Hand-over after the visit to a maker of massage stations, who sells to clinics and spas through dealers.

They need a robotic massage arm: a jointed arm that stands on their cabinet beside the table and works a person's back with a massage head. Therapists are short, and the station has to work beside people all day. 300 a year. It is a premium product; feel and safety come before price, but cost still counts.

**What it must do**
- Carry 14 kg at 820 mm, shoulder to wrist; they plan heavier heads later.
- Press with up to 100 N through a soft pad like the heel of a hand. The pad comes off by hand for washing.
- Keep the pad where it is while the elbow moves out of the therapist's way.
- Notice a 20 N push anywhere from elbow to pad.
- Turn at least 65 degrees a second at every joint, and 150 degrees each way at the base.
- Hold its position if power fails. A runaway past the end of travel may cost a cheap part, never the wiring.

**Where it lives**
- Oil, towels, hair, daily wiping: IP54, no loose cables, no opening over 3 mm at a moving joint.
- Base within a 300 mm square, mating plug excluded. Under 40 kg, so two people can lift it.

**What it meets**
- Cabinet: four M10 screws from below and two 6 mm pins, all on a 216 mm circle.
- Heads: ISO 9409-1-50-7-M6, with 24 V, 0.5 A and a data pair for powered ones.
- Their controller: one cable, 16-pin M23. 48 V drive line, 250 W on average; separate always-on 48 V line; two stop channels; CAN.

Dealers' workshops must be able to change one failed joint.

We are builders of precision machinery. This volume won't pay for hardened dies, and assembly is a few fitters with hand tools and a press.

The designer's answer:

**What the joints must hold**

1. **Load cases.** 14 kg weighs 137 N. With the arm level and the wrist straight, the flange is 820 + 126 = 946 mm from the shoulder, so the payload alone asks 130 N m there. With the arm's own weight I estimate 203 to 220 N m. At the elbow the payload asks 137 × 0.526 = 72 N m, about 95 with the forearm. At the wrist it asks 137 × 0.126 = 17 N m. A sideways push of 100 N on the pad's tip, 249 mm from the wrist centre, asks 25 N m.

**An elbow that can step aside**

2. **Seven axes.** With six, the pad's place and angle fix the elbow, apart from a few separate poses. A seventh lets it swing while the pad stays still. Three axes meet in the shoulder, three in the wrist, and the elbow bends between them. Upper arm 420 mm and forearm 400 mm give the 820 mm.

3. **Feeling in every joint.** A force sensor at the flange would feel the pad but not a therapist's hip against the elbow. So each joint has a steel torque sensor with four gauged spokes. In the shoulder size a spoke is 5 × 10.3 mm at its narrowest, 32.3 mm from the axis. At 320 N m it sees 320 / (4 × 0.0323) / 51.5 = 48 MPa mean shear: enough to read. Each spoke's 2,477 N also bends it, with about 2,477 × 3 / (10.3 × 6.5² / 6) = 102 MPa at most, far below the 650 MPa or so at which tempered 42CrMo4 yields. A crossed roller bearing takes the bending, so the spokes see mainly torque.

**Fitting a drive into a smooth arm**

4. **Hollow, in-line drives.** A motor beside its gear would need 110 + 85 = 195 mm, more than the 172 mm shoulder knuckle. In line, a frameless motor, strain wave gear, brake, two encoders, sensor and drive board share one axis, and the harness passes through the middle.

5. **Three sizes.** One size would save variety, but the 143 mm shoulder housing can't go into a wrist 126 mm wide.

| Joints | Ratio | Rated / peak, N m | Brake at the joint, N m |
|---|---|---|---|
| A1, A2 | 160 | 239 / 320 | 3.2 × 160 = 512 |
| A3, A4 | 160 | 108 / 176 | 1.32 × 160 = 211 |
| A5 | 100 | 80 / 110 | 132 |
| A6, A7 | 160 | 26 / 40 | 51 |

   The rating is the lesser of the gear's average torque and motor × ratio × 0.65, rounded down. A1 and A2 have a high-torque gear: the plain one of the same size bears 216 N m on average, less than the 220 N m that A2 may have to hold. So the motor sets their rating, at 2.3 × 160 × 0.65 = 239 N m. Windings suit 48 V: at A1's 85 degrees a second the motor turns at 237 rad/s, and 0.21 N m/A gives 0.21 / 3 × 2.45 × 237 = 41 V.

6. **Bearings clamped without shims.** The clamps on both rings stop 0.1 mm short of their seats, so the screws always press on the bearing.

**A skeleton under a smooth skin**

7. **Links carried from one side.** A fork with a second bearing would widen every knuckle. The crossed roller bearing takes the tilt, so one web is enough.

8. **Sand castings.** Die casting needs the tooling that we can't pay for; milling hollow curved links from solid wastes most of the block. A356 with 4 mm nominal walls, cast round cores, gives the shape, and only the joints, cover rims, mounting faces and threads are machined. Covers open links 2, 4, 5 and the wrist. They carry no load: a cast deck 5 mm thick closes the neck under the first three. I estimate at most 76 MPa in those necks at peak torque, to be tested.

9. **Roll joints.** At A1, A3 and A5 a 7075 coupling takes the torque out to the next link's wall through twelve radial screws, which a stainless band hides.

**A runaway that spares the wiring**

10. **A rubber stop in shear.** A1, A3 and A5 travel ±170 degrees. At A1 a pad on a fixed lug would have 7.9 × 3 mm of contact: at 320 N m that is 4.2 kN and 177 MPa, hopeless for rubber. Instead the coupling's lug meets a steel ring at 172 degrees. The ring is bonded to a 306-degree polyurethane buffer of 3,421 mm², which sees 4.2 kN / 3,421 = 1.2 MPa; A3's smaller one sees 2.9 kN / 1,549 = 1.9 MPa. A heel ends the stroke at 179 degrees. Ring and buffer are renewed after a run-in.

    A2 and A4 travel ±120 degrees, and have the same buffers round their gear housings. There the ring meets a lug cast in the next link's web. With the 3 mm of shared height that the roll joints have, A4's 2.9 kN would press on the casting with 2.9 kN / (4.4 × 3) = 220 MPa. So these rings have a lug 12 mm high, which shares 11.5 mm and presses with 57 MPa. The load's weight can push the same way as the motor: at A4, the worse of the two, that makes (176 + 95) / 0.0597 = 4.5 kN, so 4.5 kN / (4.4 × 11.5) = 89 MPa on the lug and 4.5 kN / 1,549 = 2.9 MPa in the buffer. With the elbow bent, A3 can meet the same force: 4.5 kN / (4.4 × 3) = 341 MPa on its 7075 lug, which yields at about 500. At A2 and A4 the lugs meet at 122 degrees, and the heel ends the stroke at 129.

**Oil outside, grease inside, wires through the middle**

11. **Seams.** Joint faces stand 0.5 mm apart. An FKM lip runs on a hard stainless track, because cast aluminium would wear. Covers seal on silicone foam, with washers that set its squeeze from 0.8 to 0.5 mm.

12. **Harness.** PTFE-insulated wires run from board to board. Slit bushes grip them at both ends of each drive's tube, which spreads their twist along the tube. Plug pairs let the arm part at A1, A3 and A5. At work the drive line takes 5 A, shared by four wires as far as A2.

**The hand**

13. **Head.** An acetal cup centres on the flange's 63 mm register. A printed PETG collar carries a silicone pad, which stretches over it and peels off. The flange also has a four-pin socket for powered heads.

**Making, at 300 a year**

- Base, six links, four covers: sand cast, milled, painted.
- Drive housings, flanges, couplings: turned aluminium, 7075 where bearing clamps or lugs load it, 6061 round motor and brake.
- Sensors, shafts, stop rings: turned 42CrMo4; the shafts are ground.
- Gaskets, buffers, seal tracks, bands, floor plate, connector panel: laser cut, so a change needs no tool.
- Collar printed; pad pressed in a simple mould.
- Bought: gears, motors, brakes, bearings, encoder rings, seals, connectors, screws.

**Assembly and service**

1. Bond stator and rotor, then close the motor with its brake.
2. Press on the encoder ring, then the wave generator, each against an anvil under the shaft's other end, so neither force crosses the bearings.
3. Add gear and output; fit boards and harness; run in and calibrate the drive on the bench.
4. From the base outward, bond in the stops, lay each seam's seal, bolt in the drive, then fit the next link and, at a roll joint, its band. The wrist is built aside with both its drives.
5. Fit flange, head and covers; master the axes; test at rated load, with a weight in the head's place.

A dealer parts the arm at the failed joint, changes the whole drive and masters the axes again.

**Check against the brief**

- 14 kg at 820 mm: not shown, even as a steady hold at full stretch. With the load centred 50 mm beyond the flange, A2 has 239 − 220 − 137 × 0.05 = 12 N m left, of which the elbow's stop takes 0.1 × 9.81 × 0.42 = 0.4 N m; A4 has 108 − 95 − 137 × 0.05 = 6 N m. Both rest on my estimate of the arm's weight, so they have to be summed again from the pieces, with the weight of the wrist's stops. At the wrist, a load centred 50 mm beyond the flange takes 24 of A6's 26 N m before the hand's own weight. That must be summed too; if it needs more than the rest, A6 needs a stronger motor. Heavier heads must stay within the 14 kg.
- 100 N at the pad: to be tested. Sideways it takes 25 of A6's 26 N m before the weight of the hand and the head, which A6's sum must include.
- Elbow free to move: met while the arm is bent, within the joints' travel; at full stretch it can't swing.
- 20 N push: missed in some directions, since a push on the elbow straight toward the shoulder makes no torque there. Otherwise to be tested: if the sensors hold 2% of peak, A2 resolves 6.4 N m, or 15 N at the elbow. For the directions that the joints can't feel, a six-component force sensor must go under the base; whether it picks out 20 N while the arm moves has to be tested, and it adds height and cost.
- 65 degrees a second: slowest joint 75; to be tested under load.
- 150 degrees at the base: met, 170.
- Holding without power: met once the brakes have closed, with 512 N m against 227 at A2, 211 against 102 at A3 and A4, and 51 against 24 and the hand's weight at A6. The sag in the 30 ms before that has to be tested.
- All day beside people: not shown. The gears' life at the working load and the heat of the closed links, which people touch, must be worked out, and the harness tested for twist.
- Runaway: missed at A6 and A7, which have limits in software only; to be tested at A1 to A5. At A2, A3 and A4, if the brakes fail too, I expect the heel to take the last of the blow. At A2 and A4 the test must also show that the links clear one another up to 129 degrees. A6 and A7 each need a mechanical stop with a renewable buffer, which acts before the harness is strained; beside their drives only 1.7 mm is free inside the seal's groove, so room for it in the wrist has to be worked out. A7 may have to give up some of its ±175 degrees for a lug, but its stop may not lengthen the wrist, since A6 has only 26 − 24 = 2 N m left for the hand's own weight.
- IP54: to be tested. The seam seals' grip in their grooves is my main doubt.
- Openings: met, 0.5 mm at the seams and 1.8 mm round the skirt in the base. No cable outside between base and flange.
- Base: met, 261 × 250 mm with its socket.
- Under 40 kg: met on paper as drawn; to be summed again with the force sensor and the wrist's stops. The budget is 32.4 kg with the head; my sum of the pieces is nearer 35.
- Cabinet, flange and M23 faces: met as drawn, with four M10 and two 6 mm holes on 216 mm, and seven M6 on 50 mm. The socket's 16 pins carry both 48 V lines with their shared returns, the two stop channels, CAN and earth. None is free, so the force sensor must share the always-on line and CAN; its underside must repeat the base's threads and pin holes.
- 250 W on the drive line: planned at 5 A × 48 V = 240 W; to be tested.
- Tool supply: fused 24 V, 0.5 A and RS-485; to be tested.
- Pad off by hand: to be tested.
- One joint changed by a dealer: to be tested.
- Cost: not costed; gears, motors and castings must be priced before release.

Also open: the shaft bearings' fits, heat relief round the drive boards' solder joints, and thin slivers at the rim of link 5 and its cover. The slivers could cut a hand that wipes the arm, so the parting there must be redrawn to leave both rims blunt. Behind the stop lugs in the webs of links 2 and 4 lies a slot, in link 4 only 1 mm wide at the wall, which moulding sand can't form cleanly; each lug must be carried up to the roof of its web.

**Two joints without a stop, and pushes that none can feel**

The model that follows doesn't yet have the changes asked for in the check and in the line above. All of them hold up its release, and together they may add no more than 40 − 35 = 5 kg.

design.py (build123d, millimetres) builds the pieces and their assembly, and ends with product, the parts list, where each made piece names the folder of its shop programs. Its other words: bodies: what moves as one, the first standing still; joins: how the copies of a body hold; joints: a tree, each at 0 in the pose drawn; couples: gears, screws, belts and cables; order: each copy with the way it comes from, and how far; show: about six seconds of the product at work; stands: false if it is held, hung or bolted down; mounted: what a wall, door or bench holds; yearly: how many are made in a year; spec: the ratings, loads, sizes and flows of such a product; drives: what moves each axis; tools: tool points with their payload; unit: two parts of one bought reducer or screw; harnesses: wires and cables with their ends, holds and runs, cut to length. Part 1 of 3:

FILE: design.py
"""Seven-axis torque-sensing medical arm, 14 kg at 820 mm, with a massage head."""

import functools
import math
from collections import defaultdict, namedtuple
from types import SimpleNamespace

from build123d import *


# ---------------------------------------------------------------- axes

SHOULDER_HEIGHT, UPPER_ARM, FOREARM, WRIST_TO_FLANGE = 360, 420, 400, 126
POSE = (-63, 62, 68, -78, -28, 67, -20)
TRAVEL = {1: 170, 2: 120, 3: 170, 4: 120, 5: 170, 6: 120, 7: 175}  # each way
SPEED = {1: 85, 2: 85, 3: 100, 4: 75, 5: 130, 6: 135, 7: 135}
PEAK_TORQUE = {1: 320, 2: 320, 3: 176, 4: 176, 5: 110, 6: 40, 7: 40}
RATED_TORQUE = {1: 239, 2: 239, 3: 108, 4: 108, 5: 80, 6: 26, 7: 26}  # the lesser of the gear's average torque and motor x ratio x 0.65
PAYLOAD, MASSAGE_FORCE = 14, 100  # kg; N, an estimate
RATIO = {1: 160, 2: 160, 3: 160, 4: 160, 5: 100, 6: 160, 7: 160}

# Moving seams of the roll joints, from the floor or from the bending axis before them
A1_SEAM, A3_SEAM, A5_SEAM, A7_SEAM = 135, 228, 184.5, 85
A6_SEAM = 60  # from the forearm's centre line
SEAM_GAP = 0.5
ROLL_RISE = 16  # a roll drive stands on a collar, inside the next link

# ---------------------------------------------------------------- fits and fasteners

SLIP, GLUE, SKIRT_FIT, PILOT_FIT = 0.08, 0.05, 0.05, 0.01  # play, on diameter
BEARING_FIT, DOWEL_FIT, CARRIER_FIT = 0.006, 0.03, 0.03  # interference; a bearing's seat is k5 or N6
LEAD_IN, EDGE = 0.5, 0.3
PITCH = {2: 0.4, 2.5: 0.45, 3: 0.5, 4: 0.7, 5: 0.8, 6: 1, 8: 1.25, 10: 1.5}
CLEARANCE = {2: 2.4, 2.5: 2.9, 3: 3.4, 4: 4.5, 5: 5.5, 6: 6.4, 8: 8.4}
HEAD = {2: 3.8, 2.5: 4.5, 3: 5.5, 4: 7, 5: 8.5, 6: 10, 8: 13}
COUNTERBORE = {2: 4.3, 3: 6.2, 4: 8}
KEY = {2: 1.5, 2.5: 2, 3: 2.5, 4: 3, 5: 4, 6: 5, 8: 6}
WASHER = {3: (3.2, 6, 0.5), 4: (4.3, 8, 0.5), 6: (6.4, 11, 1.6)}  # ISO 7092: bore, diameter, thickness
SUNK_HEAD = 2.24  # ISO 10642, times the thread
DOWEL, DOWEL_LENGTH = 3, 8
SEAL_FREE, SEAL_GROOVE_WIDTH, SEAL_GROOVE_DEPTH = 4.5, 2.6, 3  # a seam's lip is bent down by 1 mm
TRACK_SHEET, TRACK_WIDTH, TRACK_PLAY = 1.21, 3, 0.2

# ---------------------------------------------------------------- links
# A link lies about its bending axis, which is y; its dome looks along +y and its roll joint along +z.
# A row is one oval across the link: y and z at the throat, y and z at the back, half width, and by how many per cent the back is fuller.

WALL = 4
SHOULDER_KNUCKLE = ((0, 86, 0, -86, 86, 0), (4, 86, 36, -85, 86, 1), (7, 87, 74, -73, 86, 3), (9, 89, 104, -43, 83, 4))
ELBOW_KNUCKLE = ((0, 68, 0, -68, 68, 0), (4, 68, 36, -68, 68, 2), (7, 69, 72, -62, 68, 5), (9, 71, 102, -38, 66, 6), (9, 74, 115, 0, 61, 6))
LINK_1 = (*SHOULDER_KNUCKLE, (9, 92, 116, 0, 77, 5), (7, 97, 115, 42, 71, 5), (2, 104, 108, 82, 69, 4), (-10, 113, 100, 116, 70, 2),
          (-33, 126, 93, 145, 74, 0), (-60, 144, 89, 168, 80, 0), (-80, 171, 87, 187, 85, 0), (-86, 202.5, 86, 202.5, 86, 0))
LINK_2 = (*SHOULDER_KNUCKLE, (9, 93, 116, 0, 77, 5), (8, 99, 114, 45, 71, 5), (3, 108, 103, 90, 65, 3), (-9, 120, 88, 131, 62, 0),
          (-31, 138, 77, 165, 63, 0), (-54, 163, 71, 191, 66, 0), (-66, 195, 68, 211, 68, 0), (-68, A3_SEAM, 68, A3_SEAM, 68, 0))
LINK_3 = (*ELBOW_KNUCKLE, (7, 78, 112, 38, 56, 5), (2, 83, 102, 70, 53, 3), (-8, 90, 90, 98, 53, 0), (-26, 101, 79, 120, 57, 0),
          (-49, 117, 73, 137, 63, 0), (-64, 139, 69, 151, 67, 0), (-68, 163, 68, 163, 68, 0))
LINK_4 = (*ELBOW_KNUCKLE, (7, 79, 112, 39, 56, 5), (2, 86, 102, 75, 53, 3), (-8, 96, 90, 107, 53, 0), (-26, 112, 79, 134, 57, 0),
          (-48, 131, 72, 153, 63, 0), (-63, 156, 69, 170, 67, 0), (-68, A5_SEAM, 68, A5_SEAM, 68, 0))
LINK_5 = ((A6_SEAM, 50, A6_SEAM, -50, 50, 0), (62, 50, 77, -49, 49.5, 1), (63, 52, 94, -38, 48, 5), (64, 56, 103, -5, 46, 10), (64, 63, 104, 36, 43, 12),
          (62, 76, 100, 76, 41, 8), (52, 94, 92, 110, 43, 3), (28, 111, 84, 136, 49, 0), (-10, 125, 77, 154, 57, 0), (-45, 139, 72, 167, 64, 0),
          (-64, 161, 69, 177, 67, 0), (-68, 186.5, 68, 186.5, 68, 0))
LINK_6 = ((-A6_SEAM, 50, -A6_SEAM, -50, 50, 0), (-57, 51, -40, -63, 55, 0), (-55, 54, -12, -82, 60, 0), (-54, 57, 23, -89, 63, 1), (-53, 61, 54, -70, 63, 2),
          (-53, 66, 68, -30, 62, 2), (-52, 71, 67, 12, 60, 1), (-52, 78, 59, 52, 56, 0), (-52, A7_SEAM, 52, A7_SEAM, 52, 0))

# A cover is cut off its link by a plane: y on the bending axis, lean, screw size, and the screws' places in that plane
Cover = namedtuple("Cover", "y lean m screws")
COVERS = {2: Cover(54.5, 8, 4, ((0, -73), (-67, 36), (67, 36), (0, 144))),
          4: Cover(50, 11, 4, ((0, -55), (-49, 26), (49, 26), (0, 124))),
          5: Cover(87, 0, 3, ((-29, -16), (29, -16), (0, 102))),
          6: Cover(0, 42, 3, ((-41, -34), (41, -34), (0, 78)))}
COVER_FLOOR, COVER_SCREW_GRIP = 2.5, 5  # metal under a head, and thread in the link
COVER_BOSS_DEPTH, COVER_BOSS_REACH = 11, 40
# Under a cover the link's neck is closed by a cast deck. It ends in an arc round the output's screws (centre along the link, radius),
# where a rib ties it to the web, and has a window (centre, width, length) for the harness and the fitter's fingers
Deck = namedtuple("Deck", "arc window")
DECKS = {2: Deck((-30, 85), (105, 70, 58)), 4: Deck((-25, 69), (89, 60, 50)), 5: Deck((-30, 62), (78, 30, 28))}
DECK, DECK_SUNK, ROLL_DECK = 5, 1.5, 12  # thickness, depth under the rim; thickness under a roll joint's seam
GASKET, GASKET_FITTED = 0.8, 0.5  # a washer in each screw hole sets the squeeze
BAND_SHEET, BAND_SLIT, BAND_PLAY, BAND_SCREW = 0.76, 0.4, 0.2, 2.5
# A cable clip sticks on a flat inside the link (y, z, lean), or on its deck (so far along the link)
CLIP_PADS, DECK_CLIPS = {1: (102.5, 81, 101.5), 3: (97, 68, 110), 5: (76, 106, 90)}, {2: 64, 4: 53}
CLIP_WAY = {1: ((0, -8, -2), (0, -60, 60), (0, 0, 110)), 3: ((0, -8, -3), (0, -60, 50), (0, 0, 100)), 5: ((0, -8, 0), (0, -50, 30), (0, 0, 100))}  # out through the socket
CLIP_FOOT, CLIP_BORE, CLIP_CENTRE = 10, 5.2, 3.8
BOND_AT, BOND_FACE = (36, 50), 8  # radius and angle on the web of link 5
BAND_SCREW_ANGLE = {1: 150, 3: 120, 5: 210}

# ---------------------------------------------------------------- base

BASE_ROWS = ((0, 125, 2.35), (130, 111, 2.7), (143, 98, 2.15))  # height, half width, squareness
BASE_BLEND = 6  # at its shoulder
BASE_WALL, BASE_SOLE, BASE_FOOT, BASE_MOUTH = 4.5, 7, 12.5, 176
BASE_WELL = 182  # the recess in which link 1 turns
BASE_BOLT_CIRCLE, BASE_BOLT, BASE_BOLT_DEPTH, BASE_PIN = 216, 10, 18, 6
FLOOR_PLATE, FLOOR_SHEET, FLOOR_RECESS, FLOOR_SCREW_CIRCLE = 198, 3.04, 4, 188
PANEL_X, PANEL_Z, PANEL_SIZE, PANEL_WINDOW, PANEL_SCREWS = 112, 52, (72, 54), (52, 36), (60, 42)
SOCKET_THREAD, SOCKET_OFFSET, SOCKET_NUT = 20, -7, (24, 4)  # a nut: across flats, height
EARTH_STUD, EARTH_OFFSET, EARTH_NUT, RING_TERMINAL = 4, 18, (7, 3.2), 0.8

# ---------------------------------------------------------------- drives
# A drive's z runs from the circular spline's seat toward the output. Its +y looks toward the roomy side of the link.

SHIM, CUP_WALL, BOARD, GAUGE, INSULATOR = 0.2, 0.8, 1.6, 0.5, 0.25
# Each ring of a crossed roller bearing (0 to 0.05 under its width) is clamped by the screws alone: the clamps stop short of one another.
ROLLER_SHOULDER, CLAMP_GAP, PLATE_SPIGOT = 3, 0.1, 1
MEMBRANE, MEMBRANE_FITTED, MEMBRANE_RIM, MEMBRANE_STRETCH = 0.8, 0.65, 1.5, 0.6
# Both encoder rings are read by nonius chips; the radii are those of the chips' 32 and 64 pole pair tracks.
OUTPUT_RING_D, MOTOR_RING_BORE, MOTOR_RING_D, READER_R = 29, 41, 56, {"OUTPUT": 11.25, "MOTOR": 24.25}
PLUG_R, IN_PLUG_ANGLE, OUT_PLUG_ANGLE, MOTOR_PLUG_ANGLE, LEAD_ANGLE, BRAKE_PLUG_ANGLE, BRAKE_LEAD_ANGLE = 31, 20, 62, 145, 180, 348, 38
SENSOR_PLUG_ANGLE = 315
BUSH_RIM, BUSH_HEAD, BUSH_SLIT = 1, 1.5, 0.2
BUSHES = {"Main line bush": (15, 5.2), "Harness bush": (15, 4.8), "Wrist bush": (7, 4.8), "Tool line bush": (7, 2.4)}  # the board's hole, and bore

# The nets of each plug, from pin 1 on
VOLTS = 48
BUS_PINS = ("PE",) * 3 + ("+48V_LOGIC",) + ("+48V", "GND") * 3 + ("STOP1", "STOP2", "CAN_H", "CAN_L")
SENSOR_PINS = ("+3V3", "GND", "SCL", "SDA")
BRAKE_PINS = ("BRAKE_P", "BRAKE_N")
TOOL_PINS = ("+24V", "GND", "TOOL_A", "TOOL_B")


def bus_pins(s):
    """The two shoulder drives have a fourth pair for their power."""
    return BUS_PINS + (("+48V", "GND") if s is LARGE else ())


def motor_pins(s):
    return (*(phase for phase in "UVW" for _ in range(s.phase_pins)), "NTC", "GND")


TUBE_BEARING_W, WAVE_SPRING, WAVE_SPRING_FREE = 4, 1, 2.5
TUBE_BEARING_PLAY = 0.03  # in its seat, which brake hub and encoder carrier squeeze; retaining compound fills what is left


def drive_size(**given):
    """The sizes of one class of drive, and the levels that follow from them."""
    s = SimpleNamespace(**given)
    s.roller_top = s.roller_z + s.roller_w
    s.housing_top = s.roller_top + PLATE_SPIGOT - CLAMP_GAP
    s.plate_top = s.roller_top + s.plate
    s.heads_top = s.plate_top + s.link_m
    s.hub_z = s.cup_l + SHIM
    s.spoke_z = max(s.hub_z, s.roller_top + 2)
    s.flange_top = s.spoke_z - CLAMP_GAP
    s.sensor_d = s.roller_bore + 2 * ROLLER_SHOULDER
    s.sensor_board_z = s.output_z + GAUGE
    s.land_r, s.land_z = s.window_r - s.window_w / 2 - 0.5, s.sensor_board_z - INSULATOR
    s.rim_z = -s.gear_w - s.rim
    s.front_bearing_z = -s.gear_w - 2 - WAVE_SPRING - s.bearing_w
    s.motor_wall_z = -s.gear_w - 1 - s.motor_wall
    s.stack_top = min(s.motor_wall_z - s.winding, s.front_bearing_z) - 1
    s.stack_z = s.stack_top - s.stack
    s.notch_top = s.stack_z - 1
    s.shield_top = s.stack_z - s.winding - 1
    s.case_z = s.shield_top - s.motor_wall / 2
    s.brake_top = s.case_z - s.motor_wall
    s.brake_z = s.brake_top - s.brake_l
    s.shaft_z = s.brake_z - 2
    s.tube_bearing_z = s.shaft_z + 2
    s.magnet_z = s.shaft_z - 2.6
    s.board_z = s.magnet_z - 1.4
    s.case_pcd = (s.motor_d + s.case_d) / 2
    s.standoff_z = s.brake_top if s.standoff_pcd == s.case_pcd else s.rim_z
    return s


LARGE = drive_size(
    name="32", gear_d=110, gear_w=14, gear_pcd=100, gear_m=5, gear_n=12, gear_screw=25, gear_web=3, rim=14,
    cup_d=81, cup_l=28, boss_d=52, boss_bore=26, boss_t=3.5, boss_pcd=40, boss_m=8, boss_n=8, boss_screw=16, clamp_ring=2.28,
    roller_bore=100, roller_od=125, roller_w=13, roller_z=11, plate=6.5, plate_screw=12, flange_bore=83, flange_lip=2.5, output_z=38.5,
    out_pcd=92, out_m=4, out_n=16, out_screw=25, web=5, web_bore=80, hold_m=3, hold_screw=14,
    window_r=33.5, window_w=13, spoke=5, gauge_r=32, gauge_l=8, sensor_board_d=60, sensor_screw_r=15, sensor_plug_r=19,
    housing_d=143, spigot_d=118, seat_z=0, link_pcd=134, link_m=5, link_n=12, link_screw=40, seal_d=165,
    motor_d=85, stack=23, winding=6, motor_gap_d=63, rotor_bore=51, motor_wall=3, case_d=97, case_m=3, lead_r=46, lead_d=5,
    shaft_d=35, bearing_od=47, bearing_w=7, hub_d=32, hub_fit=0.055, shaft_bore=24,
    tube_d=20, tube_stock=20.64, tube_bore=18, tube_bearing_od=27, input_seal_od=26, input_seal_w=4,
    brake_d=71, brake_l=19, brake_pcd=63, brake_m=3, brake_screw=20,
    board_d=86, board_flat=0, bush="Harness bush", standoff_pcd=91, brake_plug_r=39, phase_pins=4, amps=11, brake_amps=0.25,
    coupling_d=162, radial_m=5, radial_screw=16, skirt_d=178.4, lug_r=80.4, band_z=-7.5, band_top=6.5)
MEDIUM = drive_size(
    name="25", gear_d=85, gear_w=10, gear_pcd=75, gear_m=4, gear_n=12, gear_screw=20, gear_web=3, rim=12,
    cup_d=63.5, cup_l=22, boss_d=40, boss_bore=20, boss_t=3, boss_pcd=30, boss_m=6, boss_n=8, boss_screw=12, clamp_ring=1.9,
    roller_bore=80, roller_od=100, roller_w=10, roller_z=10, plate=5, plate_screw=10, flange_bore=65.5, flange_lip=2.5, output_z=32,
    out_pcd=73, out_m=3, out_n=20, out_screw=25, web=6, web_bore=63, hold_m=3, hold_screw=14,
    window_r=26, window_w=11, spoke=4, gauge_r=26, gauge_l=8, sensor_board_d=60, sensor_screw_r=15, sensor_plug_r=19,
    housing_d=114, spigot_d=94, seat_z=0, link_pcd=107, link_m=4, link_n=12, link_screw=35, seal_d=129,
    motor_d=70, stack=18, winding=5, motor_gap_d=51, rotor_bore=40, motor_wall=3, case_d=82, case_m=3, lead_r=38.5, lead_d=5,
    shaft_d=30, bearing_od=42, bearing_w=7, hub_d=28, hub_fit=0.045, shaft_bore=20,
    tube_d=17, tube_stock=17.46, tube_bore=15, tube_bearing_od=23, input_seal_od=23, input_seal_w=3,
    brake_d=57, brake_l=14, brake_pcd=50, brake_m=3, brake_screw=14,
    board_d=72, board_flat=0, bush="Harness bush", standoff_pcd=76, brake_plug_r=32, phase_pins=4, amps=6.9, brake_amps=0.2,
    coupling_d=126, radial_m=4, radial_screw=8, skirt_d=134.6, lug_r=62.4, band_z=-15.5, band_top=13)
SMALL = drive_size(
    name="20", gear_d=70, gear_w=6, gear_pcd=62, gear_m=3, gear_n=12, gear_screw=14, gear_web=2, rim=11,
    cup_d=51, cup_l=8, boss_d=32, boss_bore=16, boss_t=2.5, boss_pcd=24, boss_m=3, boss_n=8, boss_screw=10, clamp_ring=1.52,
    roller_bore=60, roller_od=76, roller_w=8, roller_z=7, plate=4, plate_screw=8, flange_bore=41, flange_lip=1.5, output_z=24.5,
    out_pcd=50, out_m=3, out_n=8, out_screw=20, web=4, web_bore=42, hold_m=2, hold_screw=10,
    window_r=18.5, window_w=4, spoke=3, gauge_r=18.5, gauge_l=3, sensor_board_d=39, sensor_screw_r=12, sensor_plug_r=12.5,
    housing_d=88, spigot_d=76, seat_z=5, link_pcd=82, link_m=3, link_n=8, link_screw=20, seal_d=94,
    motor_d=50, stack=8, winding=4, motor_gap_d=35, rotor_bore=26, motor_wall=2, case_d=60, case_m=2.5, lead_r=32, lead_d=3.5,
    shaft_d=20, bearing_od=27, bearing_w=4, hub_d=18, hub_fit=0.04, shaft_bore=12.5,
    tube_d=10, tube_stock=10.2, tube_bore=8.4, tube_bearing_od=15, input_seal_od=15, input_seal_w=3,
    brake_d=39, brake_l=11, brake_pcd=34, brake_m=2, brake_screw=10,
    board_d=72, board_flat=8, bush="Wrist bush", standoff_pcd=67, brake_plug_r=32, phase_pins=2, amps=2, brake_amps=0.1,
    coupling_d=94)
DRIVES = dict(zip(range(1, 8), (LARGE, LARGE, MEDIUM, MEDIUM, MEDIUM, SMALL, SMALL)))
CASE_SCREW, BOARD_SCREW = 8, 6  # lengths
OUTLET_HEIGHT, OUTLET_PLAY = 2.5, 0.2  # of the block in which a stator's leads leave
RADIAL_N, RADIAL_Z, RADIAL_SUNK = 12, 0, 0.6
COUPLING_Z, COUPLING_SHOULDER, COUPLING_WALL = -6, 7, 2
COUPLING_BEVEL = 2  # on the large coupling's top corner, over which the cast wall of link 1 leans
# A roll joint's stop guards the harness: just past the travel, a lug on the coupling meets the lug of a steel ring that turns on the drive's collar.
# The ring is bonded to a polyurethane buffer, which lies round the collar in a pocket, and gives in shear under the peak torque or a run-in at full speed.
# The ring's heel, in a second pocket, ends the stroke. Ring and buffer draw off over the drive, and are renewed after a run-in
STOP_OVERRUN, STOP_STROKE = 2, 7  # degrees from the end of the travel to the ring's lug, and on to the end of the heel's pocket
LUG_ANGLE, LUG_HEIGHT, STOP_GAP = 180 - TRAVEL[1] - STOP_OVERRUN, 3.5, 0.5
STOP_RING_PLAY, BUFFER_PLAY, HEEL_PLAY, POCKET_INSET = 0.2, 0.2, 0.6, 0.2
BUFFER_THICK, BUFFER_ARC, HEEL_ARC = 5, 306, 6  # an arc runs between the centres of its round ends
POCKET_DEPTH = BUFFER_THICK - STOP_GAP
STOP_LUG_AT, HEEL_AT = 270, 90
STOP_POCKETS = {"buffer": (STOP_LUG_AT, BUFFER_ARC + 2 * STOP_STROKE), "heel": (HEEL_AT, HEEL_ARC + 2 * STOP_STROKE)}  # middle, arc
STOP_RING_Z, STOP_LUG_TOP = STOP_GAP - ROLL_RISE, COUPLING_Z - STOP_GAP
HEEL_Z = STOP_RING_Z - POCKET_DEPTH
# At A2 and A4 the ring turns on the gear housing. It meets a lug cast in the web, so its own lug is taller, to spread the force
KNUCKLE_LUG_MORE, WEB_LUG_TOP = 8.5, 24
WEB_LUG_Z, WEB_LUG_ANGLE = ROLL_RISE + COUPLING_Z - LUG_HEIGHT, 2 * (180 - TRAVEL[2] - STOP_OVERRUN) - LUG_ANGLE

# ---------------------------------------------------------------- flange and head, along the tool from the A7 drive's zero

FLANGE_D, FLANGE_RING_TOP, FLANGE_CONE_Z, FLANGE_CONE_TOP_D = 104, 12, 25, 74
FLANGE_FACE = WRIST_TO_FLANGE - A7_SEAM + SMALL.seat_z
FLANGE_SCREW_CIRCLE, FLANGE_SCREW_Z, FLANGE_SCALLOP = 85, 31, 10
FLANGE_SEAT = SMALL.output_z + SMALL.web
FLANGE_PLATE, FLANGE_ROOM, FLANGE_POCKET, FLANGE_POCKET_DEPTH, FLANGE_CORNER = 14, 60, 41, 5, 2
FLANGE_CORD, FLANGE_CORD_CHAMFER = 1, 1.3
# ISO 9409-1-50-7-M6
TOOL_REGISTER, TOOL_BORE, TOOL_DEPTH, TOOL_CIRCLE, TOOL_SCREW, TOOL_PIN = 63, 31.5, 6, 50, 6, 6
TOOL_SOCKET, TOOL_SOCKET_HEAD, TOOL_SOCKET_BACK, TOOL_THREAD_DEPTH, TOOL_PIN_LENGTH = 12, (14, 1), (6, 8, 4), 8, 10
HEAD_D, HEAD_LENGTH = 70, 72
HEAD_BORE, HEAD_FLOOR = 62, 8
COLLAR_D, COLLAR_HEIGHT, COLLAR_RIBS, RIB_THICK, RIB_SLANT = 62, 15, 24, 3, 30
COLLAR_PLUG, COLLAR_PLAY, COLLAR_SCREW_Z, INSERT_D, INSERT_LENGTH = 12, 0.5, -6, 4, 5
PAD_ROWS = ((0, -36, 36, 36), (8, -33, 42, 35), (18, -26, 48, 32), (27, -14, 51, 26), (33, 1, 48, 18), (36, 16, 40, 9))  # height, heel, nose, half width
PAD_WALL, PAD_LIP, PAD_STRETCH, PAD_LEAN = 2.8, 2.6, 0.5, 28

UP = (Align.CENTER, Align.CENTER, Align.MIN)
DOWN = (Align.CENTER, Align.CENTER, Align.MAX)
FLIP = Rot(180, 0, 0)

# ---------------------------------------------------------------- sketches and holes

# Like holes. Each place lies in the face, its z out of the metal.
Holes = namedtuple("Holes", "places d depth tap tap_depth ream cbore sink", defaults=(0, 0, False, None, 0))


def polar(r, angle, z=0):
    return Vector(r * math.cos(math.radians(angle)), r * math.sin(math.radians(angle)), z)


def circle_of(pcd, count, z, start=0, down=False):
    return [Pos(polar(pcd / 2, start + k * 360 / count, z)) * (FLIP if down else Location()) for k in range(count)]


def spokes_of(d, count, z, start=0):
    return [Rot(0, 0, start + k * 360 / count) * Pos(d / 2, 0, z) * Rot(0, 90, 0) for k in range(count)]


def tapped(places, m, grip):
    """Blind threads for screws that go in by grip."""
    thread = math.ceil(2 * (grip + 1.5 * PITCH[m])) / 2
    return Holes(places, m - PITCH[m], thread + math.ceil(3.2 * PITCH[m]) / 2, m, thread)


def tapped_through(places, m, thickness):
    return Holes(places, m - PITCH[m], thickness, m, thickness)


def clear(places, m, thickness, **more):
    return Holes(places, CLEARANCE[m], thickness, **more)


def dowelled(places, d, depth):
    """Reamed so that a dowel presses in."""
    return Holes(places, d - DOWEL_FIT, depth, ream=True)


def moved(frame, holes):
    return [h._replace(places=[frame * p for p in h.places]) for h in holes]


def bevelled(profile):
    """The corners (r, z) of a profile; a third number is a chamfer at that corner."""
    corners = []
    for before, here, after in zip([profile[-1], *profile], profile, [*profile[1:], profile[0]]):
        for other in (before, after) if len(here) > 2 else (None,):
            share = here[2] / math.dist(here[:2], other[:2]) if other else 0
            corners.append(tuple(a + share * (b - a) for a, b in zip(here[:2], other or here)))
    return corners


def section(profile):
    """The half section of a round piece, to be revolved about z."""
    return Face(Wire.make_polygon([(r, 0, z) for r, z in bevelled(profile)]))


def spun(profile):
    return Solid.revolve(section(profile), 360, Axis.Z)


def ring(bore, d, z0, z1, *edge):
    return [(bore / 2, z0, *edge), (d / 2, z0, *edge), (d / 2, z1, *edge), (bore / 2, z1, *edge)]


def sector(profile, middle, angle):
    return Rot(0, 0, middle - angle / 2) * Solid.revolve(section(profile), angle, Axis.Z)


def drill(holes):
    """Cuts the holes in the piece that is being built. A counterbore (diameter, height) stands on its place."""
    for h in holes:
        r = (h.tap or h.d) / 2
        mouth = [(0, h.cbore[1]), (h.cbore[0] / 2, h.cbore[1]), (h.cbore[0] / 2, 0), (r, 0)] if h.cbore else [(0, 0), (r, 0)]
        if h.sink:
            mouth = [(0, 1), (h.sink / 2 + 1, 1), (r, r - h.sink / 2)]
        foot = [(r, -h.depth), (0, -h.depth)]
        if 0 < h.tap_depth < h.depth:
            foot = [(r, -h.tap_depth), (h.d / 2, -h.tap_depth), (h.d / 2, -h.depth), (0, -h.depth - 0.3 * h.d)]
        with Locations(*h.places):
            add(spun(mouth + foot), mode=Mode.SUBTRACT)


def closed_curve(points):
    return Face(Wire([Edge.make_spline(points, periodic=True, parameters=list(range(len(points) + 1)))]))


def oval(throat, back, across, egg=0):
    """An oval from throat to back; across is its half width, as a vector."""
    turns = [math.radians(22.5 * k - 45) for k in range(16)]
    return closed_curve([(throat + back) / 2 + (throat - back) / 2 * math.cos(t) + across * math.sin(t) * (1 - egg / 100 * math.cos(t)) for t in turns])


def ovals(rows, wall=0):
    """The sections of a link's skin, or of the room inside a wall: one at each row and one between."""
    fine = [rows[0]]
    for k in range(len(rows) - 1):
        weights = (0, 6, 12, -2) if k == 0 else (-2, 12, 6, 0) if k == len(rows) - 2 else (-1, 9, 9, -1)
        near = [rows[min(max(k + step, 0), len(rows) - 1)] for step in (-1, 0, 1, 2)]
        fine += [[sum(w * v for w, v in zip(weights, column)) / 16 for column in zip(*near)], rows[k + 1]]
    throats, backs = [Vector(0, *r[0:2]) for r in fine], [Vector(0, *r[2:4]) for r in fine]
    faces = []
    for k, row in enumerate(fine):
        into_throat = (backs[k] - throats[k]).normalized()
        into_back = -into_throat
        if 0 < k < len(fine) - 1:
            into_throat = (throats[k + 1] - throats[k - 1]).cross(Vector(1, 0, 0)).normalized()
            into_back = (backs[k - 1] - backs[k + 1]).cross(Vector(1, 0, 0)).normalized()
        faces.append(oval(throats[k] + into_throat * wall, backs[k] + into_back * wall, Vector(row[4] - wall, 0, 0), row[5]))
    return faces


# ---------------------------------------------------------------- made pieces of a drive


def gear_screw_places(s, z):
    return circle_of(s.gear_pcd, s.gear_n, z, 180 / s.gear_n)


def link_screw_places(s, z, **way):
    return circle_of(s.link_pcd, s.link_n, z, **way)


def plate_screw_places(s, z):
    return circle_of(s.link_pcd, 4, z, 180 / s.link_n)


def link_dowel_place(s, z, **way):
    return circle_of(s.link_pcd, 1, z, 540 / s.link_n, **way)


def out_screw_places(s, z, **way):
    return circle_of(s.out_pcd, s.out_n, z, **way)


def hold_screw_places(s, z):
    return circle_of(s.out_pcd, 2, z, 180 / s.out_n)


def out_dowel_place(s, z, **way):
    return circle_of(s.out_pcd, 1, z, 90 + 180 / s.out_n, **way)


def sensor_screw_places(s, z):
    return circle_of(2 * s.sensor_screw_r, 2, z, 180 / s.boss_n)


def gear_housing_profile(s):
    pocket = s.roller_od / 2 - ROLLER_SHOULDER
    return [(s.gear_d / 2, -s.gear_w / 2, LEAD_IN), ((s.spigot_d - SLIP) / 2, -s.gear_w / 2, LEAD_IN), ((s.spigot_d - SLIP) / 2, s.seat_z),
            (s.housing_d / 2, s.seat_z, EDGE), (s.housing_d / 2, s.housing_top, EDGE), (s.roller_od / 2, s.housing_top, LEAD_IN), (s.roller_od / 2, s.roller_z),
            (pocket, s.roller_z), (pocket, s.gear_web), (s.cup_d / 2 + 1.5, s.gear_web), (s.cup_d / 2 + 1.5, 0), (s.gear_d / 2, 0)]


def gear_housing_holes(s):
    return [clear(link_screw_places(s, s.housing_top), s.link_m, s.housing_top - s.seat_z),
            clear(gear_screw_places(s, s.gear_web), s.gear_m, s.gear_web),
            tapped(plate_screw_places(s, s.housing_top), 3, s.plate_screw - s.plate_top + s.housing_top),
            Holes(link_dowel_place(s, s.housing_top), DOWEL + 0.1, s.housing_top - s.seat_z)]


def make_gear_housing(s):
    """Seats the circular spline behind and the crossed roller bearing in front, and bolts into the link."""
    with BuildPart() as housing:
        revolve(section(gear_housing_profile(s)), Axis.Z)
        drill(gear_housing_holes(s))
    return housing.part


def pressure_plate_profile(s):
    bore, spigot, rim, under = s.roller_od / 2 - ROLLER_SHOULDER, (s.roller_od - SLIP) / 2, s.housing_d / 2, s.roller_top + PLATE_SPIGOT
    return [(bore, s.roller_top, EDGE), (spigot, s.roller_top, 0.2), (spigot, under), (rim, under, EDGE), (rim, s.plate_top, EDGE), (bore, s.plate_top, EDGE)]


def pressure_plate_holes(s):
    return [clear(places(s, s.plate_top), m, s.plate - PLATE_SPIGOT) for places, m in ((link_screw_places, s.link_m), (plate_screw_places, 3))]


def make_pressure_plate(s):
    """Clamps the outer ring of the crossed roller bearing."""
    with BuildPart() as plate:
        revolve(section(pressure_plate_profile(s)), Axis.Z)
        drill(pressure_plate_holes(s))
    return plate.part


def output_flange_profile(s):
    """In the wrist it is stepped, to lie over the short cup."""
    bore, back, rebate = s.flange_bore / 2, s.roller_z - s.flange_lip, s.spoke_z - MEMBRANE_FITTED
    rear = [(bore, s.cup_l, EDGE), (s.cup_d / 2 + 1.5, s.cup_l), (s.cup_d / 2 + 1.5, back, EDGE)] if s is SMALL else [(bore, back, EDGE)]
    return [*rear, (s.sensor_d / 2, back, EDGE), (s.sensor_d / 2, s.roller_z), (s.roller_bore / 2, s.roller_z), (s.roller_bore / 2, s.flange_top, LEAD_IN),
            (bore + MEMBRANE_RIM, s.flange_top), (bore + MEMBRANE_RIM, rebate), (bore, rebate)]


def output_flange_holes(s):
    rim, places = s.output_z - s.flange_top, out_screw_places(s, s.flange_top)
    return [tapped_through(places, s.out_m, s.flange_top - s.cup_l) if s is SMALL else tapped(places, s.out_m, s.out_screw - s.web - rim),
            tapped(hold_screw_places(s, s.flange_top), s.hold_m, s.hold_screw + s.hold_m + 0.2 - rim)]


def make_output_flange(s):
    """Lies in the bearing's inner ring, and clamps it against the torque sensor's rim."""
    with BuildPart() as flange:
        revolve(section(output_flange_profile(s)), Axis.Z)
        drill(output_flange_holes(s))
    return flange.part


def make_membrane(s):
    """Shuts the gear's grease off from the sensor's windows: its rim is pinched by the output flange, and its bore is stretched over the hub."""
    with BuildPart() as membrane:
        revolve(section(ring(s.boss_d - MEMBRANE_STRETCH, s.flange_bore + 2 * MEMBRANE_RIM - 0.2, 0, MEMBRANE)), Axis.Z)
    return membrane.part


def pilot_z(s):
    return s.cup_l - s.boss_t + EDGE


def torque_sensor_rear(s):
    """From the bore outward: the pilot for the flexspline, the hub, the spokes, and the skirt that centres on the output flange."""
    pilot, skirt = (s.boss_bore - PILOT_FIT) / 2, (s.roller_bore + SKIRT_FIT) / 2
    hub = [(s.boss_d / 2, s.hub_z, LEAD_IN), (s.boss_d / 2, s.spoke_z)] * (s is SMALL)
    return [(pilot, pilot_z(s), EDGE), (pilot, s.hub_z), *hub, (skirt, s.spoke_z), (skirt, s.roller_top, EDGE)]


def torque_sensor_profile(s, rear=None):
    bore, rim, rear = (s.tube_d + GLUE) / 2, (s.sensor_d - SLIP) / 2, rear or torque_sensor_rear(s)
    return [(bore, rear[0][1], EDGE), *rear, (rim, rear[-1][1]), (rim, s.output_z, EDGE), (s.land_r, s.output_z), (s.land_r, s.land_z), (bore, s.land_z, EDGE)]


def torque_sensor_holes(s):
    sunk, rim = s.hold_m + 0.2, s.output_z - s.spoke_z
    return [clear(out_screw_places(s, s.output_z), s.out_m, rim),
            clear(hold_screw_places(s, s.output_z - sunk), s.hold_m, rim - sunk, cbore=(COUNTERBORE[s.hold_m], sunk)),
            dowelled(out_dowel_place(s, s.output_z), DOWEL, rim),
            tapped(sensor_screw_places(s, s.land_z), 2, BOARD_SCREW - BOARD - INSULATOR),
            (tapped if s is SMALL else tapped_through)(circle_of(s.boss_pcd, s.boss_n, s.hub_z, down=True), s.boss_m, 2 * s.boss_m if s is SMALL else s.land_z - s.hub_z)]


def window_start(s):
    """The angle from a spoke's middle to the centre of the window's round end."""
    return math.degrees(math.asin((s.spoke + s.window_w) / 2 / s.window_r))


def make_torque_sensor(s):
    """A hub for the flexspline, joined to the output's rim by four spokes that carry the gauges."""
    with BuildPart() as sensor:
        revolve(section(torque_sensor_profile(s)), Axis.Z)
        with BuildSketch(Plane.XY.offset(s.output_z)):
            for quarter in range(4):
                arc = Edge.make_circle(s.window_r, start_angle=window_start(s), end_angle=90 - window_start(s))
                SlotArc(arc, s.window_w, rotation=90 * quarter)
        extrude(amount=s.spoke_z - s.output_z, mode=Mode.SUBTRACT)
        drill(torque_sensor_holes(s))
    return sensor.part


def make_boss_ring(s, thickness):
    """A flat ring on the flexspline's boss: the clamp ring under the screws, or the friction shim."""
    with BuildPart() as disc:
        with BuildSketch():
            Circle(s.boss_d / 2)
            Circle(s.boss_bore / 2 + 0.1, mode=Mode.SUBTRACT)
            with PolarLocations(s.boss_pcd / 2, s.boss_n):
                Circle(CLEARANCE[s.boss_m] / 2, mode=Mode.SUBTRACT)
        extrude(amount=thickness)
    return disc.part


def motor_housing_profile(s):
    face, lip, rim = -s.gear_w, -s.gear_w + 2, s.gear_d / 2 + 2
    seat, pocket, boss_z = s.front_bearing_z + s.bearing_w + WAVE_SPRING, s.motor_d / 2 - 0.8, s.front_bearing_z + 0.5
    return [((s.motor_d + GLUE) / 2, s.case_z, EDGE), (s.case_d / 2, s.case_z, EDGE), (s.case_d / 2, s.rim_z), (rim, s.rim_z, EDGE), (rim, lip, EDGE),
            (s.gear_d / 2, lip, LEAD_IN), (s.gear_d / 2, face), (s.cup_d / 2 + 1.5, face), (s.cup_d / 2 + 1.5, face - 1), (s.bearing_od / 2 - 1.5, face - 1),
            (s.bearing_od / 2 - 1.5, seat), (s.bearing_od / 2, seat), (s.bearing_od / 2, boss_z, EDGE), (pocket, boss_z), (pocket, s.stack_top), ((s.motor_d + GLUE) / 2, s.stack_top)]


def winding_recess(s):
    """Bore, diameter and levels of the groove round the front bearing in which the end winding lies."""
    return s.bearing_od + 6, s.motor_d - 1.6, s.front_bearing_z + 0.5, s.motor_wall_z


def standoff_places(s, z, **way):
    return circle_of(s.standoff_pcd, 3, z, 90, **way)


def case_screw_places(s, z):
    """In the two larger sizes every second one takes a standoff."""
    return circle_of(s.case_pcd, 3 if s is SMALL else 6, z, 30, down=True)


def motor_housing_holes(s):
    return [tapped(gear_screw_places(s, -s.gear_w), s.gear_m, s.gear_screw - s.gear_web - s.gear_w),
            tapped(case_screw_places(s, s.case_z), s.case_m, CASE_SCREW - s.motor_wall),
            *[tapped(standoff_places(s, s.rim_z, down=True), s.case_m, standoff_stud(s))] * (s is SMALL)]


def standoff_stud(s):
    return BOARD_SCREW if s is SMALL else CASE_SCREW


def outlet_notch(s):
    """The way of the stator's lead outlet through the rims of both housings: width, and the radii of its ends' centres."""
    return s.lead_d + OUTLET_PLAY, s.motor_d / 2 - 2, s.case_d / 2 + 2


def cut_notch(s, start, top):
    width, _, end = outlet_notch(s)
    with BuildSketch(Plane.XY.offset(top)) as notch:
        with Locations(polar((start + end) / 2, LEAD_ANGLE)):
            SlotCenterToCenter(end - start, width, rotation=LEAD_ANGLE)
    extrude(notch.sketch, s.brake_top - top, mode=Mode.SUBTRACT)


def make_motor_housing(s):
    """A notch in its rim clocks the stator by its lead outlet."""
    with BuildPart() as housing:
        revolve(section(motor_housing_profile(s)), Axis.Z)
        revolve(section(ring(*winding_recess(s))), Axis.Z, mode=Mode.SUBTRACT)
        cut_notch(s, outlet_notch(s)[1], s.notch_top)
        drill(motor_housing_holes(s))
    return housing.part


def brake_housing_profile(s):
    bore, boss, seat = s.bearing_od / 2, s.bearing_od / 2 + 2, s.brake_top + s.bearing_w
    return [(bore, s.brake_top, EDGE), (s.case_d / 2, s.brake_top, EDGE), (s.case_d / 2, s.case_z), (s.motor_d / 2, s.case_z), (s.motor_d / 2, s.shield_top, EDGE),
            (boss, s.shield_top), (boss, seat + 1.5, EDGE), (bore - 1.2, seat + 1.5), (bore - 1.2, seat), (bore, seat)]


def brake_housing_holes(s):
    return [clear(case_screw_places(s, s.brake_top), s.case_m, s.motor_wall),
            tapped_through(circle_of(s.brake_pcd, 3, s.brake_top, down=True), s.brake_m, s.shield_top - s.brake_top)]


def make_brake_housing(s):
    """Closes the motor. The rear bearing lies between its lip and the brake's flange, and takes the gear's thrust both ways."""
    with BuildPart() as housing:
        revolve(section(brake_housing_profile(s)), Axis.Z)
        if s.lead_r < s.case_d / 2:
            cut_notch(s, s.lead_r, s.case_z)
        drill(brake_housing_holes(s))
    return housing.part


def motor_shaft_profile(s):
    hub, seat, shoulder, rotor, bore = (s.hub_d + s.hub_fit) / 2, (s.shaft_d + BEARING_FIT) / 2, s.shaft_d / 2 + 1, (s.rotor_bore - GLUE) / 2, s.shaft_bore / 2
    steady, rear = (s.tube_bearing_od + TUBE_BEARING_PLAY) / 2, s.brake_top + s.bearing_w
    return [(steady, s.shaft_z, EDGE), (hub, s.shaft_z, EDGE), (hub, s.brake_top + 0.2), (seat, s.brake_top + 0.2, EDGE), (seat, rear),
            (shoulder, rear), (shoulder, s.stack_z - 1), (rotor + 1, s.stack_z - 1), (rotor + 1, s.stack_z), (rotor, s.stack_z), (rotor, s.stack_top, LEAD_IN),
            (shoulder, s.stack_top), (shoulder, s.front_bearing_z), (seat, s.front_bearing_z), (seat, -s.gear_w, EDGE), (hub, -s.gear_w), (hub, 0, EDGE),
            (s.input_seal_od / 2, 0, EDGE), (s.input_seal_od / 2, -s.input_seal_w), (bore, -s.input_seal_w),
            (bore, s.tube_bearing_z + TUBE_BEARING_W), (steady, s.tube_bearing_z + TUBE_BEARING_W)]


def make_motor_shaft(s):
    """Hollow; from the front it carries wave generator, bearing, rotor, bearing, brake hub and encoder ring."""
    with BuildPart() as shaft:
        revolve(section(motor_shaft_profile(s)), Axis.Z)
    return shaft.part


def central_tube_profile(s, stock=0):
    """One ground diameter, with a 15 degree lead-in for the input seal's lip."""
    r, top = s.tube_d / 2 + stock, s.output_z - 1
    return [(s.tube_bore / 2, s.magnet_z, 0.2), (s.tube_d / 2 - 0.4, s.magnet_z), (r, s.magnet_z + (0.4 + stock) / math.tan(math.radians(15))),
            (r, top, EDGE + stock), (s.tube_bore / 2, top, 0.2)]


def make_central_tube(s):
    """Turns with the output: it shields the harness from the motor shaft and brings the joint's angle to the rear."""
    with BuildPart() as tube:
        revolve(section(central_tube_profile(s)), Axis.Z)
    return tube.part


def board_frame(s):
    """The drive board lies with its underside toward the encoder rings."""
    return Pos(0, 0, s.board_z) * Rot(0, 180, 0)


def make_drive_board(s):
    """The wrist's boards have a flat, where they pass one another."""
    with BuildPart() as board:
        with BuildSketch():
            Circle(s.board_d / 2)
            if s.board_flat:
                split(bisect_by=Plane.XZ.offset(s.board_d / 2 - s.board_flat), keep=Keep.BOTTOM)
            with PolarLocations(s.standoff_pcd / 2 - 3, 3, 90):
                SlotCenterToCenter(6, 2.6 * s.case_m)
            with Locations((s.lead_r + 5, 0)):
                SlotCenterToCenter(10, s.lead_d + 2.4, mode=Mode.SUBTRACT)  # notch for the motor leads
            with Locations(*standoff_places(s, 0)):
                Circle(s.case_m / 2 + 0.1, mode=Mode.SUBTRACT)
            Circle(BUSHES[s.bush][0] / 2, mode=Mode.SUBTRACT)
        extrude(amount=BOARD)
    return board.part


def make_sensor_board(s):
    with BuildPart() as board:
        with BuildSketch():
            Circle(s.sensor_board_d / 2)
            Circle(BUSHES[s.bush][0] / 2, mode=Mode.SUBTRACT)
            with Locations(*sensor_screw_places(s, 0)):
                Circle(1.1, mode=Mode.SUBTRACT)
        extrude(amount=BOARD)
    return board.part


def make_board_insulator(s):
    """A film that keeps the sensor board's vias and tracks off the torque sensor's steel hub."""
    with BuildPart() as film:
        with BuildSketch():
            Circle(s.land_r + 0.5)
            Circle(BUSHES[s.bush][0] / 2 + 0.5, mode=Mode.SUBTRACT)
            with Locations(*sensor_screw_places(s, 0)):
                Circle(CLEARANCE[2] / 2, mode=Mode.SUBTRACT)
        extrude(amount=INSULATOR)
    return film.part


def web_holes(s):
    """What a link, coupling or flange ring needs to be screwed and pinned to a drive's output."""
    return [clear(out_screw_places(s, s.output_z, down=True), s.out_m, s.web), Holes(out_dowel_place(s, s.output_z, down=True), DOWEL + 0.1, s.web)]


def bell_inside(s, mouth, *edge):
    """From the top of the web to the mouth of a bell that reaches down over a gear housing."""
    return [(s.web_bore / 2, s.output_z + s.web, EDGE), (s.web_bore / 2, s.output_z), (s.sensor_d / 2, s.output_z), (s.sensor_d / 2, s.heads_top + 0.8, EDGE),
            (s.housing_d / 2 + 1, s.heads_top + 0.8), (s.housing_d / 2 + 1, mouth, *edge)]


def coupling_profile(s, mouth=COUPLING_Z):
    seat, wall = (s.coupling_d - SLIP) / 2, s.housing_d / 2 + 1 + COUPLING_WALL
    corner = (wall, s.heads_top + 3, *[COUPLING_BEVEL] * (s is LARGE))
    return [(seat, mouth), (seat, COUPLING_SHOULDER, LEAD_IN), (wall, COUPLING_SHOULDER), corner, (s.sensor_d / 2 + 2, s.output_z + s.web), *bell_inside(s, mouth)]


def radial_places(d):
    return spokes_of(d, RADIAL_N, RADIAL_Z, 180 / RADIAL_N)


def coupling_holes(s):
    return [*web_holes(s), tapped_through(radial_places(s.coupling_d), s.radial_m, (s.coupling_d - s.housing_d) / 2 - 0.5)]


def make_coupling(s):
    """Carries a roll drive's output out to the wall of the next link, whose radial screws the band hides."""
    with BuildPart() as coupling:
        revolve(section(coupling_profile(s)), Axis.Z)
        add(sector(ring(s.housing_d + 2, s.coupling_d - SLIP, COUPLING_Z - LUG_HEIGHT, COUPLING_Z), STOP_LUG_AT - 180, LUG_ANGLE))
        drill(coupling_holes(s))
    return coupling.part


def stop_pocket(s):
    """Middle radius and width of the pockets that lie between a collar and the seam's seal."""
    return (s.lug_r + s.housing_d / 2) / 2, s.lug_r - s.housing_d / 2 - 2 * POCKET_INSET

def stop_arc(s, z, middle, angle, play=0):
    """The plan of such a pocket, or of what lies in it."""
    r, width = stop_pocket(s)
    with BuildSketch(Plane.XY.offset(z)) as plan:
        SlotArc(Edge.make_circle(r, start_angle=0, end_angle=angle), width - play, rotation=middle - angle / 2)
    return plan.sketch


def stop_ring_profile(s, bottom, top):
    return ring(s.housing_d + STOP_RING_PLAY, 2 * s.lug_r, bottom, top)


def make_stop_ring(s, lug_more=0):
    """Spreads the blow on its lug along the whole buffer. Its bore is greased, and bears the sideways force on the collar or the gear housing."""
    with BuildPart() as stop:
        revolve(section(stop_ring_profile(s, STOP_RING_Z, STOP_LUG_TOP - LUG_HEIGHT)), Axis.Z)
        add(sector(stop_ring_profile(s, STOP_LUG_TOP - LUG_HEIGHT, STOP_LUG_TOP + lug_more), STOP_LUG_AT, LUG_ANGLE))
        extrude(stop_arc(s, HEEL_Z, HEEL_AT, HEEL_ARC, HEEL_PLAY), STOP_RING_Z - HEEL_Z)
    return stop.part


def make_stop_buffer(s):
    with BuildPart() as buffer:
        extrude(stop_arc(s, 0, STOP_LUG_AT, BUFFER_ARC, BUFFER_PLAY), BUFFER_THICK)
    return buffer.part


def band_screw_z(s):
    return s.band_z + 7


def make_band(s):
    """A rolled strip, sprung round the link. One screw's head holds both its ends."""
    with BuildPart() as band:
        revolve(section(ring(s.skirt_d, s.skirt_d + 2 * BAND_SHEET, s.band_z, s.band_top - BAND_PLAY)), Axis.Z)
        with BuildSketch(Plane.YZ):
            Rectangle(BAND_SLIT, s.skirt_d)
            with Locations((0, band_screw_z(s))):
                Circle(CLEARANCE[BAND_SCREW] / 2)
        extrude(amount=s.skirt_d, mode=Mode.SUBTRACT)
    return band.part


# ---------------------------------------------------------------- links

# An end of a link: a "seat" takes a drive's housing, a "web" the output of a bending drive, a "socket" a roll coupling.
# frame: where that drive lies in the link. rise: how far the seat stands above the seam.
End = namedtuple("End", "kind s frame rise", defaults=(0,))
ROWS = {1: LINK_1, 2: LINK_2, 3: LINK_3, 4: LINK_4, 5: LINK_5, 6: LINK_6}
A6_ZERO, A7_ZERO = A6_SEAM - SMALL.seat_z, A7_SEAM - SMALL.seat_z
BASE_SEAT = End("seat", LARGE, Pos(0, 0, A1_SEAM + ROLL_RISE), ROLL_RISE)
ENDS = {1: (End("socket", LARGE, Pos(0, 0, SHOULDER_HEIGHT - A1_SEAM - ROLL_RISE) * Rot(0, 180, 0)), End("seat", LARGE, Rot(90, 0, 0))),
        2: (End("web", LARGE, Rot(-90, 0, 180)), End("seat", MEDIUM, Pos(0, 0, A3_SEAM + ROLL_RISE), ROLL_RISE)),
        3: (End("socket", MEDIUM, Pos(0, 0, UPPER_ARM - A3_SEAM - ROLL_RISE) * Rot(0, 180, 0)), End("seat", MEDIUM, Rot(90, 0, 0))),
        4: (End("web", MEDIUM, Rot(-90, 0, 180)), End("seat", MEDIUM, Pos(0, 0, A5_SEAM + ROLL_RISE), ROLL_RISE)),
        5: (End("socket", MEDIUM, Pos(0, 0, FOREARM - A5_SEAM - ROLL_RISE) * Rot(0, 180, 0)), End("web", SMALL, Pos(0, A6_ZERO, 0) * Rot(-90, 0, 180))),
        6: (End("seat", SMALL, Pos(0, -A6_ZERO, 0) * Rot(90, 0, 180)), End("seat", SMALL, Pos(0, 0, A7_ZERO)))}
FAR = 140  # beyond any link's skin
SPOT_FACE = 1.5  # a web is cast so much thicker than it is milled


def link_grip(s):
    return s.link_screw - s.plate_top + s.seat_z


def seat_back(s):
    return s.seat_z - link_grip(s) - s.link_m - 2


def end_pad(end):
    """The metal that an end needs inside the wall."""
    s = end.s
    if end.kind == "web":
        top = s.output_z + s.web + SPOT_FACE
        return [(0, -FAR), (s.seal_d / 2 + 2.5, -FAR), (s.seal_d / 2 + 2.5, top), (0, top)]
    if end.kind == "socket":
        return [(0, -FAR), (FAR, -FAR), (FAR, COUPLING_SHOULDER + 9), (0, COUPLING_SHOULDER + 9)]
    if end.rise:
        return [(0, -end.rise - ROLL_DECK), (FAR, -end.rise - ROLL_DECK), (FAR, FAR), (0, FAR)]
    rim = s.seal_d / 2 + 4
    return [(0, seat_back(s)), (s.housing_d / 2, seat_back(s)), (rim, s.seat_z - 8), (rim + 10, s.seat_z + 1), (0, s.seat_z + 1)]


def end_collar(end):
    """What stands out beyond the skin at a roll joint: the skirt under the band, or the drive's collar."""
    s = end.s
    if end.kind == "socket":
        return spun(ring(0, s.skirt_d, SEAM_GAP - ROLL_RISE, s.band_top))
    return spun([(0, -end.rise), (s.housing_d / 2, -end.rise), (s.housing_d / 2, 0, LEAD_IN), (0, 0)])


def socket_throat(s):
    return s.housing_d + 2 * COUPLING_WALL + 4.4


def track_d(s):
    return s.seal_d + 3.5


def make_seal_track(s):
    """The hard, smooth ring on which a seam's lip runs."""
    with BuildPart() as track:
        revolve(section(ring(track_d(s) - 2 * TRACK_WIDTH, track_d(s), 0, TRACK_SHEET)), Axis.Z)
    return track.part


def track_seat(s, face):
    """The two corners of the recess for that ring."""
    r = (track_d(s) + TRACK_PLAY) / 2
    return [(r, face), (r, face + TRACK_SHEET)]


def web_pocket(s):
    """The cast roof over a drive's screw heads."""
    r, floor = s.seal_d / 2 - 1.5, s.heads_top + 2
    return [(r, floor, r - s.housing_d / 2), (s.sensor_d / 2 + 3, floor), (s.sensor_d / 2 + 3, s.output_z - 3)]


def end_bore(end):
    """The room that an end gives its drive or coupling."""
    s = end.s
    if end.kind == "seat":
        back = (s.seat_z - end.rise - ROLL_DECK if end.rise else seat_back(s)) - 1
        return [(0, back), (s.spigot_d / 2, back), (s.spigot_d / 2, s.seat_z - LEAD_IN), (s.spigot_d / 2 + LEAD_IN + 1, s.seat_z + 1), (0, s.seat_z + 1)]
    if end.kind == "socket":
        mouth, bore = SEAM_GAP - ROLL_RISE, s.coupling_d / 2
        return [(0, mouth), *track_seat(s, mouth), (bore, mouth + TRACK_SHEET, EDGE), (bore, COUPLING_SHOULDER), (socket_throat(s) / 2, COUPLING_SHOULDER),
                (socket_throat(s) / 2, COUPLING_SHOULDER + 10), (0, COUPLING_SHOULDER + 10)]
    face, pocket, pilot, top = s.seat_z + SEAM_GAP, web_pocket(s)[0][0], s.output_z - 3, s.output_z + s.web
    spot = s.out_pcd / 2 + s.out_m + 0.5
    return [(0, face - 1), (pocket + 9, face - 1), (pocket + 9, face), *track_seat(s, face), (pocket, face + TRACK_SHEET),
            *web_pocket(s), (s.sensor_d / 2, pilot, LEAD_IN), (s.sensor_d / 2, s.output_z), (s.web_bore / 2, s.output_z),
            (s.web_bore / 2, top), (spot, top), (spot, top + SPOT_FACE + 2.5), (0, top + SPOT_FACE + 2.5)]


def seal_groove(end):
    seam = end.s.seat_z - end.rise
    return end.s.seal_d - SEAL_GROOVE_WIDTH, end.s.seal_d + SEAL_GROOVE_WIDTH, seam - SEAL_GROOVE_DEPTH, seam


def end_holes(end, number):
    """An end's holes, in its drive's frame."""
    s = end.s
    if end.kind == "web":
        return web_holes(s)
    if end.kind == "socket":
        wall = (s.skirt_d - s.coupling_d) / 2 + 0.5
        return [clear(radial_places(s.skirt_d - 2 * RADIAL_SUNK), s.radial_m, wall, sink=SUNK_HEAD * s.radial_m),
                tapped_through(spokes_of(s.skirt_d, 1, band_screw_z(s), BAND_SCREW_ANGLE[number]), BAND_SCREW, wall)]
    return [tapped(link_screw_places(s, s.seat_z), s.link_m, link_grip(s)), dowelled(link_dowel_place(s, s.seat_z), DOWEL, DOWEL_LENGTH / 2 + 1.5)]


def machine_end(end, number):
    """Cuts an end's bore, seal groove, stop pockets and holes in the link that is being built, and leaves a knuckle's web its stop lug."""
    add(end.frame * spun(end_bore(end)), mode=Mode.SUBTRACT)
    if end.kind == "seat":
        add(end.frame * spun(ring(*seal_groove(end))), mode=Mode.SUBTRACT)
    if end.kind == "web" and end.s is not SMALL:
        add(end.frame * sector(ring(end.s.housing_d + 2, end.s.seal_d - 1, WEB_LUG_Z, WEB_LUG_TOP), STOP_LUG_AT, WEB_LUG_ANGLE))
    if end.kind == "seat" and end.s is not SMALL:
        for pocket in STOP_POCKETS.values():
            extrude(end.frame * stop_arc(end.s, -end.rise, *pocket), -POCKET_DEPTH, mode=Mode.SUBTRACT)
    drill(moved(end.frame, end_holes(end, number)))


def cover_plane(number):
    """Its z looks out through the cover, its y along the link."""
    cover = COVERS[number]
    return Plane(origin=(0, cover.y, 0), x_dir=(-1, 0, 0), z_dir=(0, math.cos(math.radians(cover.lean)), -math.sin(math.radians(cover.lean))))


def cover_screw_places(number, height):
    return [cover_plane(number).location * Pos(x, y, height) for x, y in COVERS[number].screws]


def cover_bosses(number, start, height, taper=0):
    """A boss at each cover screw, tied outward to the wall."""
    with BuildPart() as bosses:
        with BuildSketch(cover_plane(number).offset(start)):
            for x, y in COVERS[number].screws:
                with Locations(Pos(x, y) * Rot(0, 0, math.degrees(math.atan2(y, x))) * Pos(COVER_BOSS_REACH / 2, 0)):
                    SlotCenterToCenter(COVER_BOSS_REACH, COUNTERBORE[COVERS[number].m] + 5)
        extrude(amount=height, taper=taper)
    return bosses.part


def deck(number):
    """Closes the neck's section under the cover, which carries no load."""
    (centre, radius), (middle, width, length) = DECKS[number]
    top, web = cover_plane(number).offset(-DECK_SUNK), next(end for end in ENDS[number] if end.kind == "web")
    with BuildPart() as plate:
        with BuildSketch(top), Locations((0, centre)):
            Circle(radius + DECK)
            Circle(radius, mode=Mode.SUBTRACT)
        extrude(amount=-4 * DECK)
        split(bisect_by=Plane(web.frame).offset(web.s.output_z + web.s.web))
        with BuildSketch(top):
            Circle(2 * FAR)
            with Locations((0, centre)):
                Circle(radius, mode=Mode.SUBTRACT)
            with Locations((0, middle)):
                SlotOverall(width, length, mode=Mode.SUBTRACT)
        extrude(amount=-DECK)
    return plate.part


def clip_pad(number):
    """Its z looks into the link's room, its y along the link."""
    if number in DECK_CLIPS:
        return cover_plane(number).location * Pos(0, DECK_CLIPS[number], -DECK_SUNK)
    y, z, lean = CLIP_PADS[number]
    return Pos(0, y, z) * Rot(lean, 0, 0)


@functools.cache
def skin(number, wall=0):
    with BuildPart() as body:
        loft(ovals(ROWS[number], wall))
    return body.part


@functools.cache
def link_room(number):
    """The hollow that the core leaves in a link."""
    with BuildPart() as room:
        add(skin(number, WALL))
        for end in ENDS[number]:
            add(end.frame * spun(end_pad(end)), mode=Mode.SUBTRACT)
        if number in COVERS:
            add(cover_bosses(number, -COVER_BOSS_DEPTH, COVER_BOSS_DEPTH + 2), mode=Mode.SUBTRACT)
        else:
            with Locations(clip_pad(number)):
                Cylinder(0.8 * CLIP_FOOT, WALL, align=DOWN, mode=Mode.SUBTRACT)
        if number in DECKS:
            add(deck(number), mode=Mode.SUBTRACT)
    return room.part.solids().sort_by(SortBy.VOLUME)[-1]
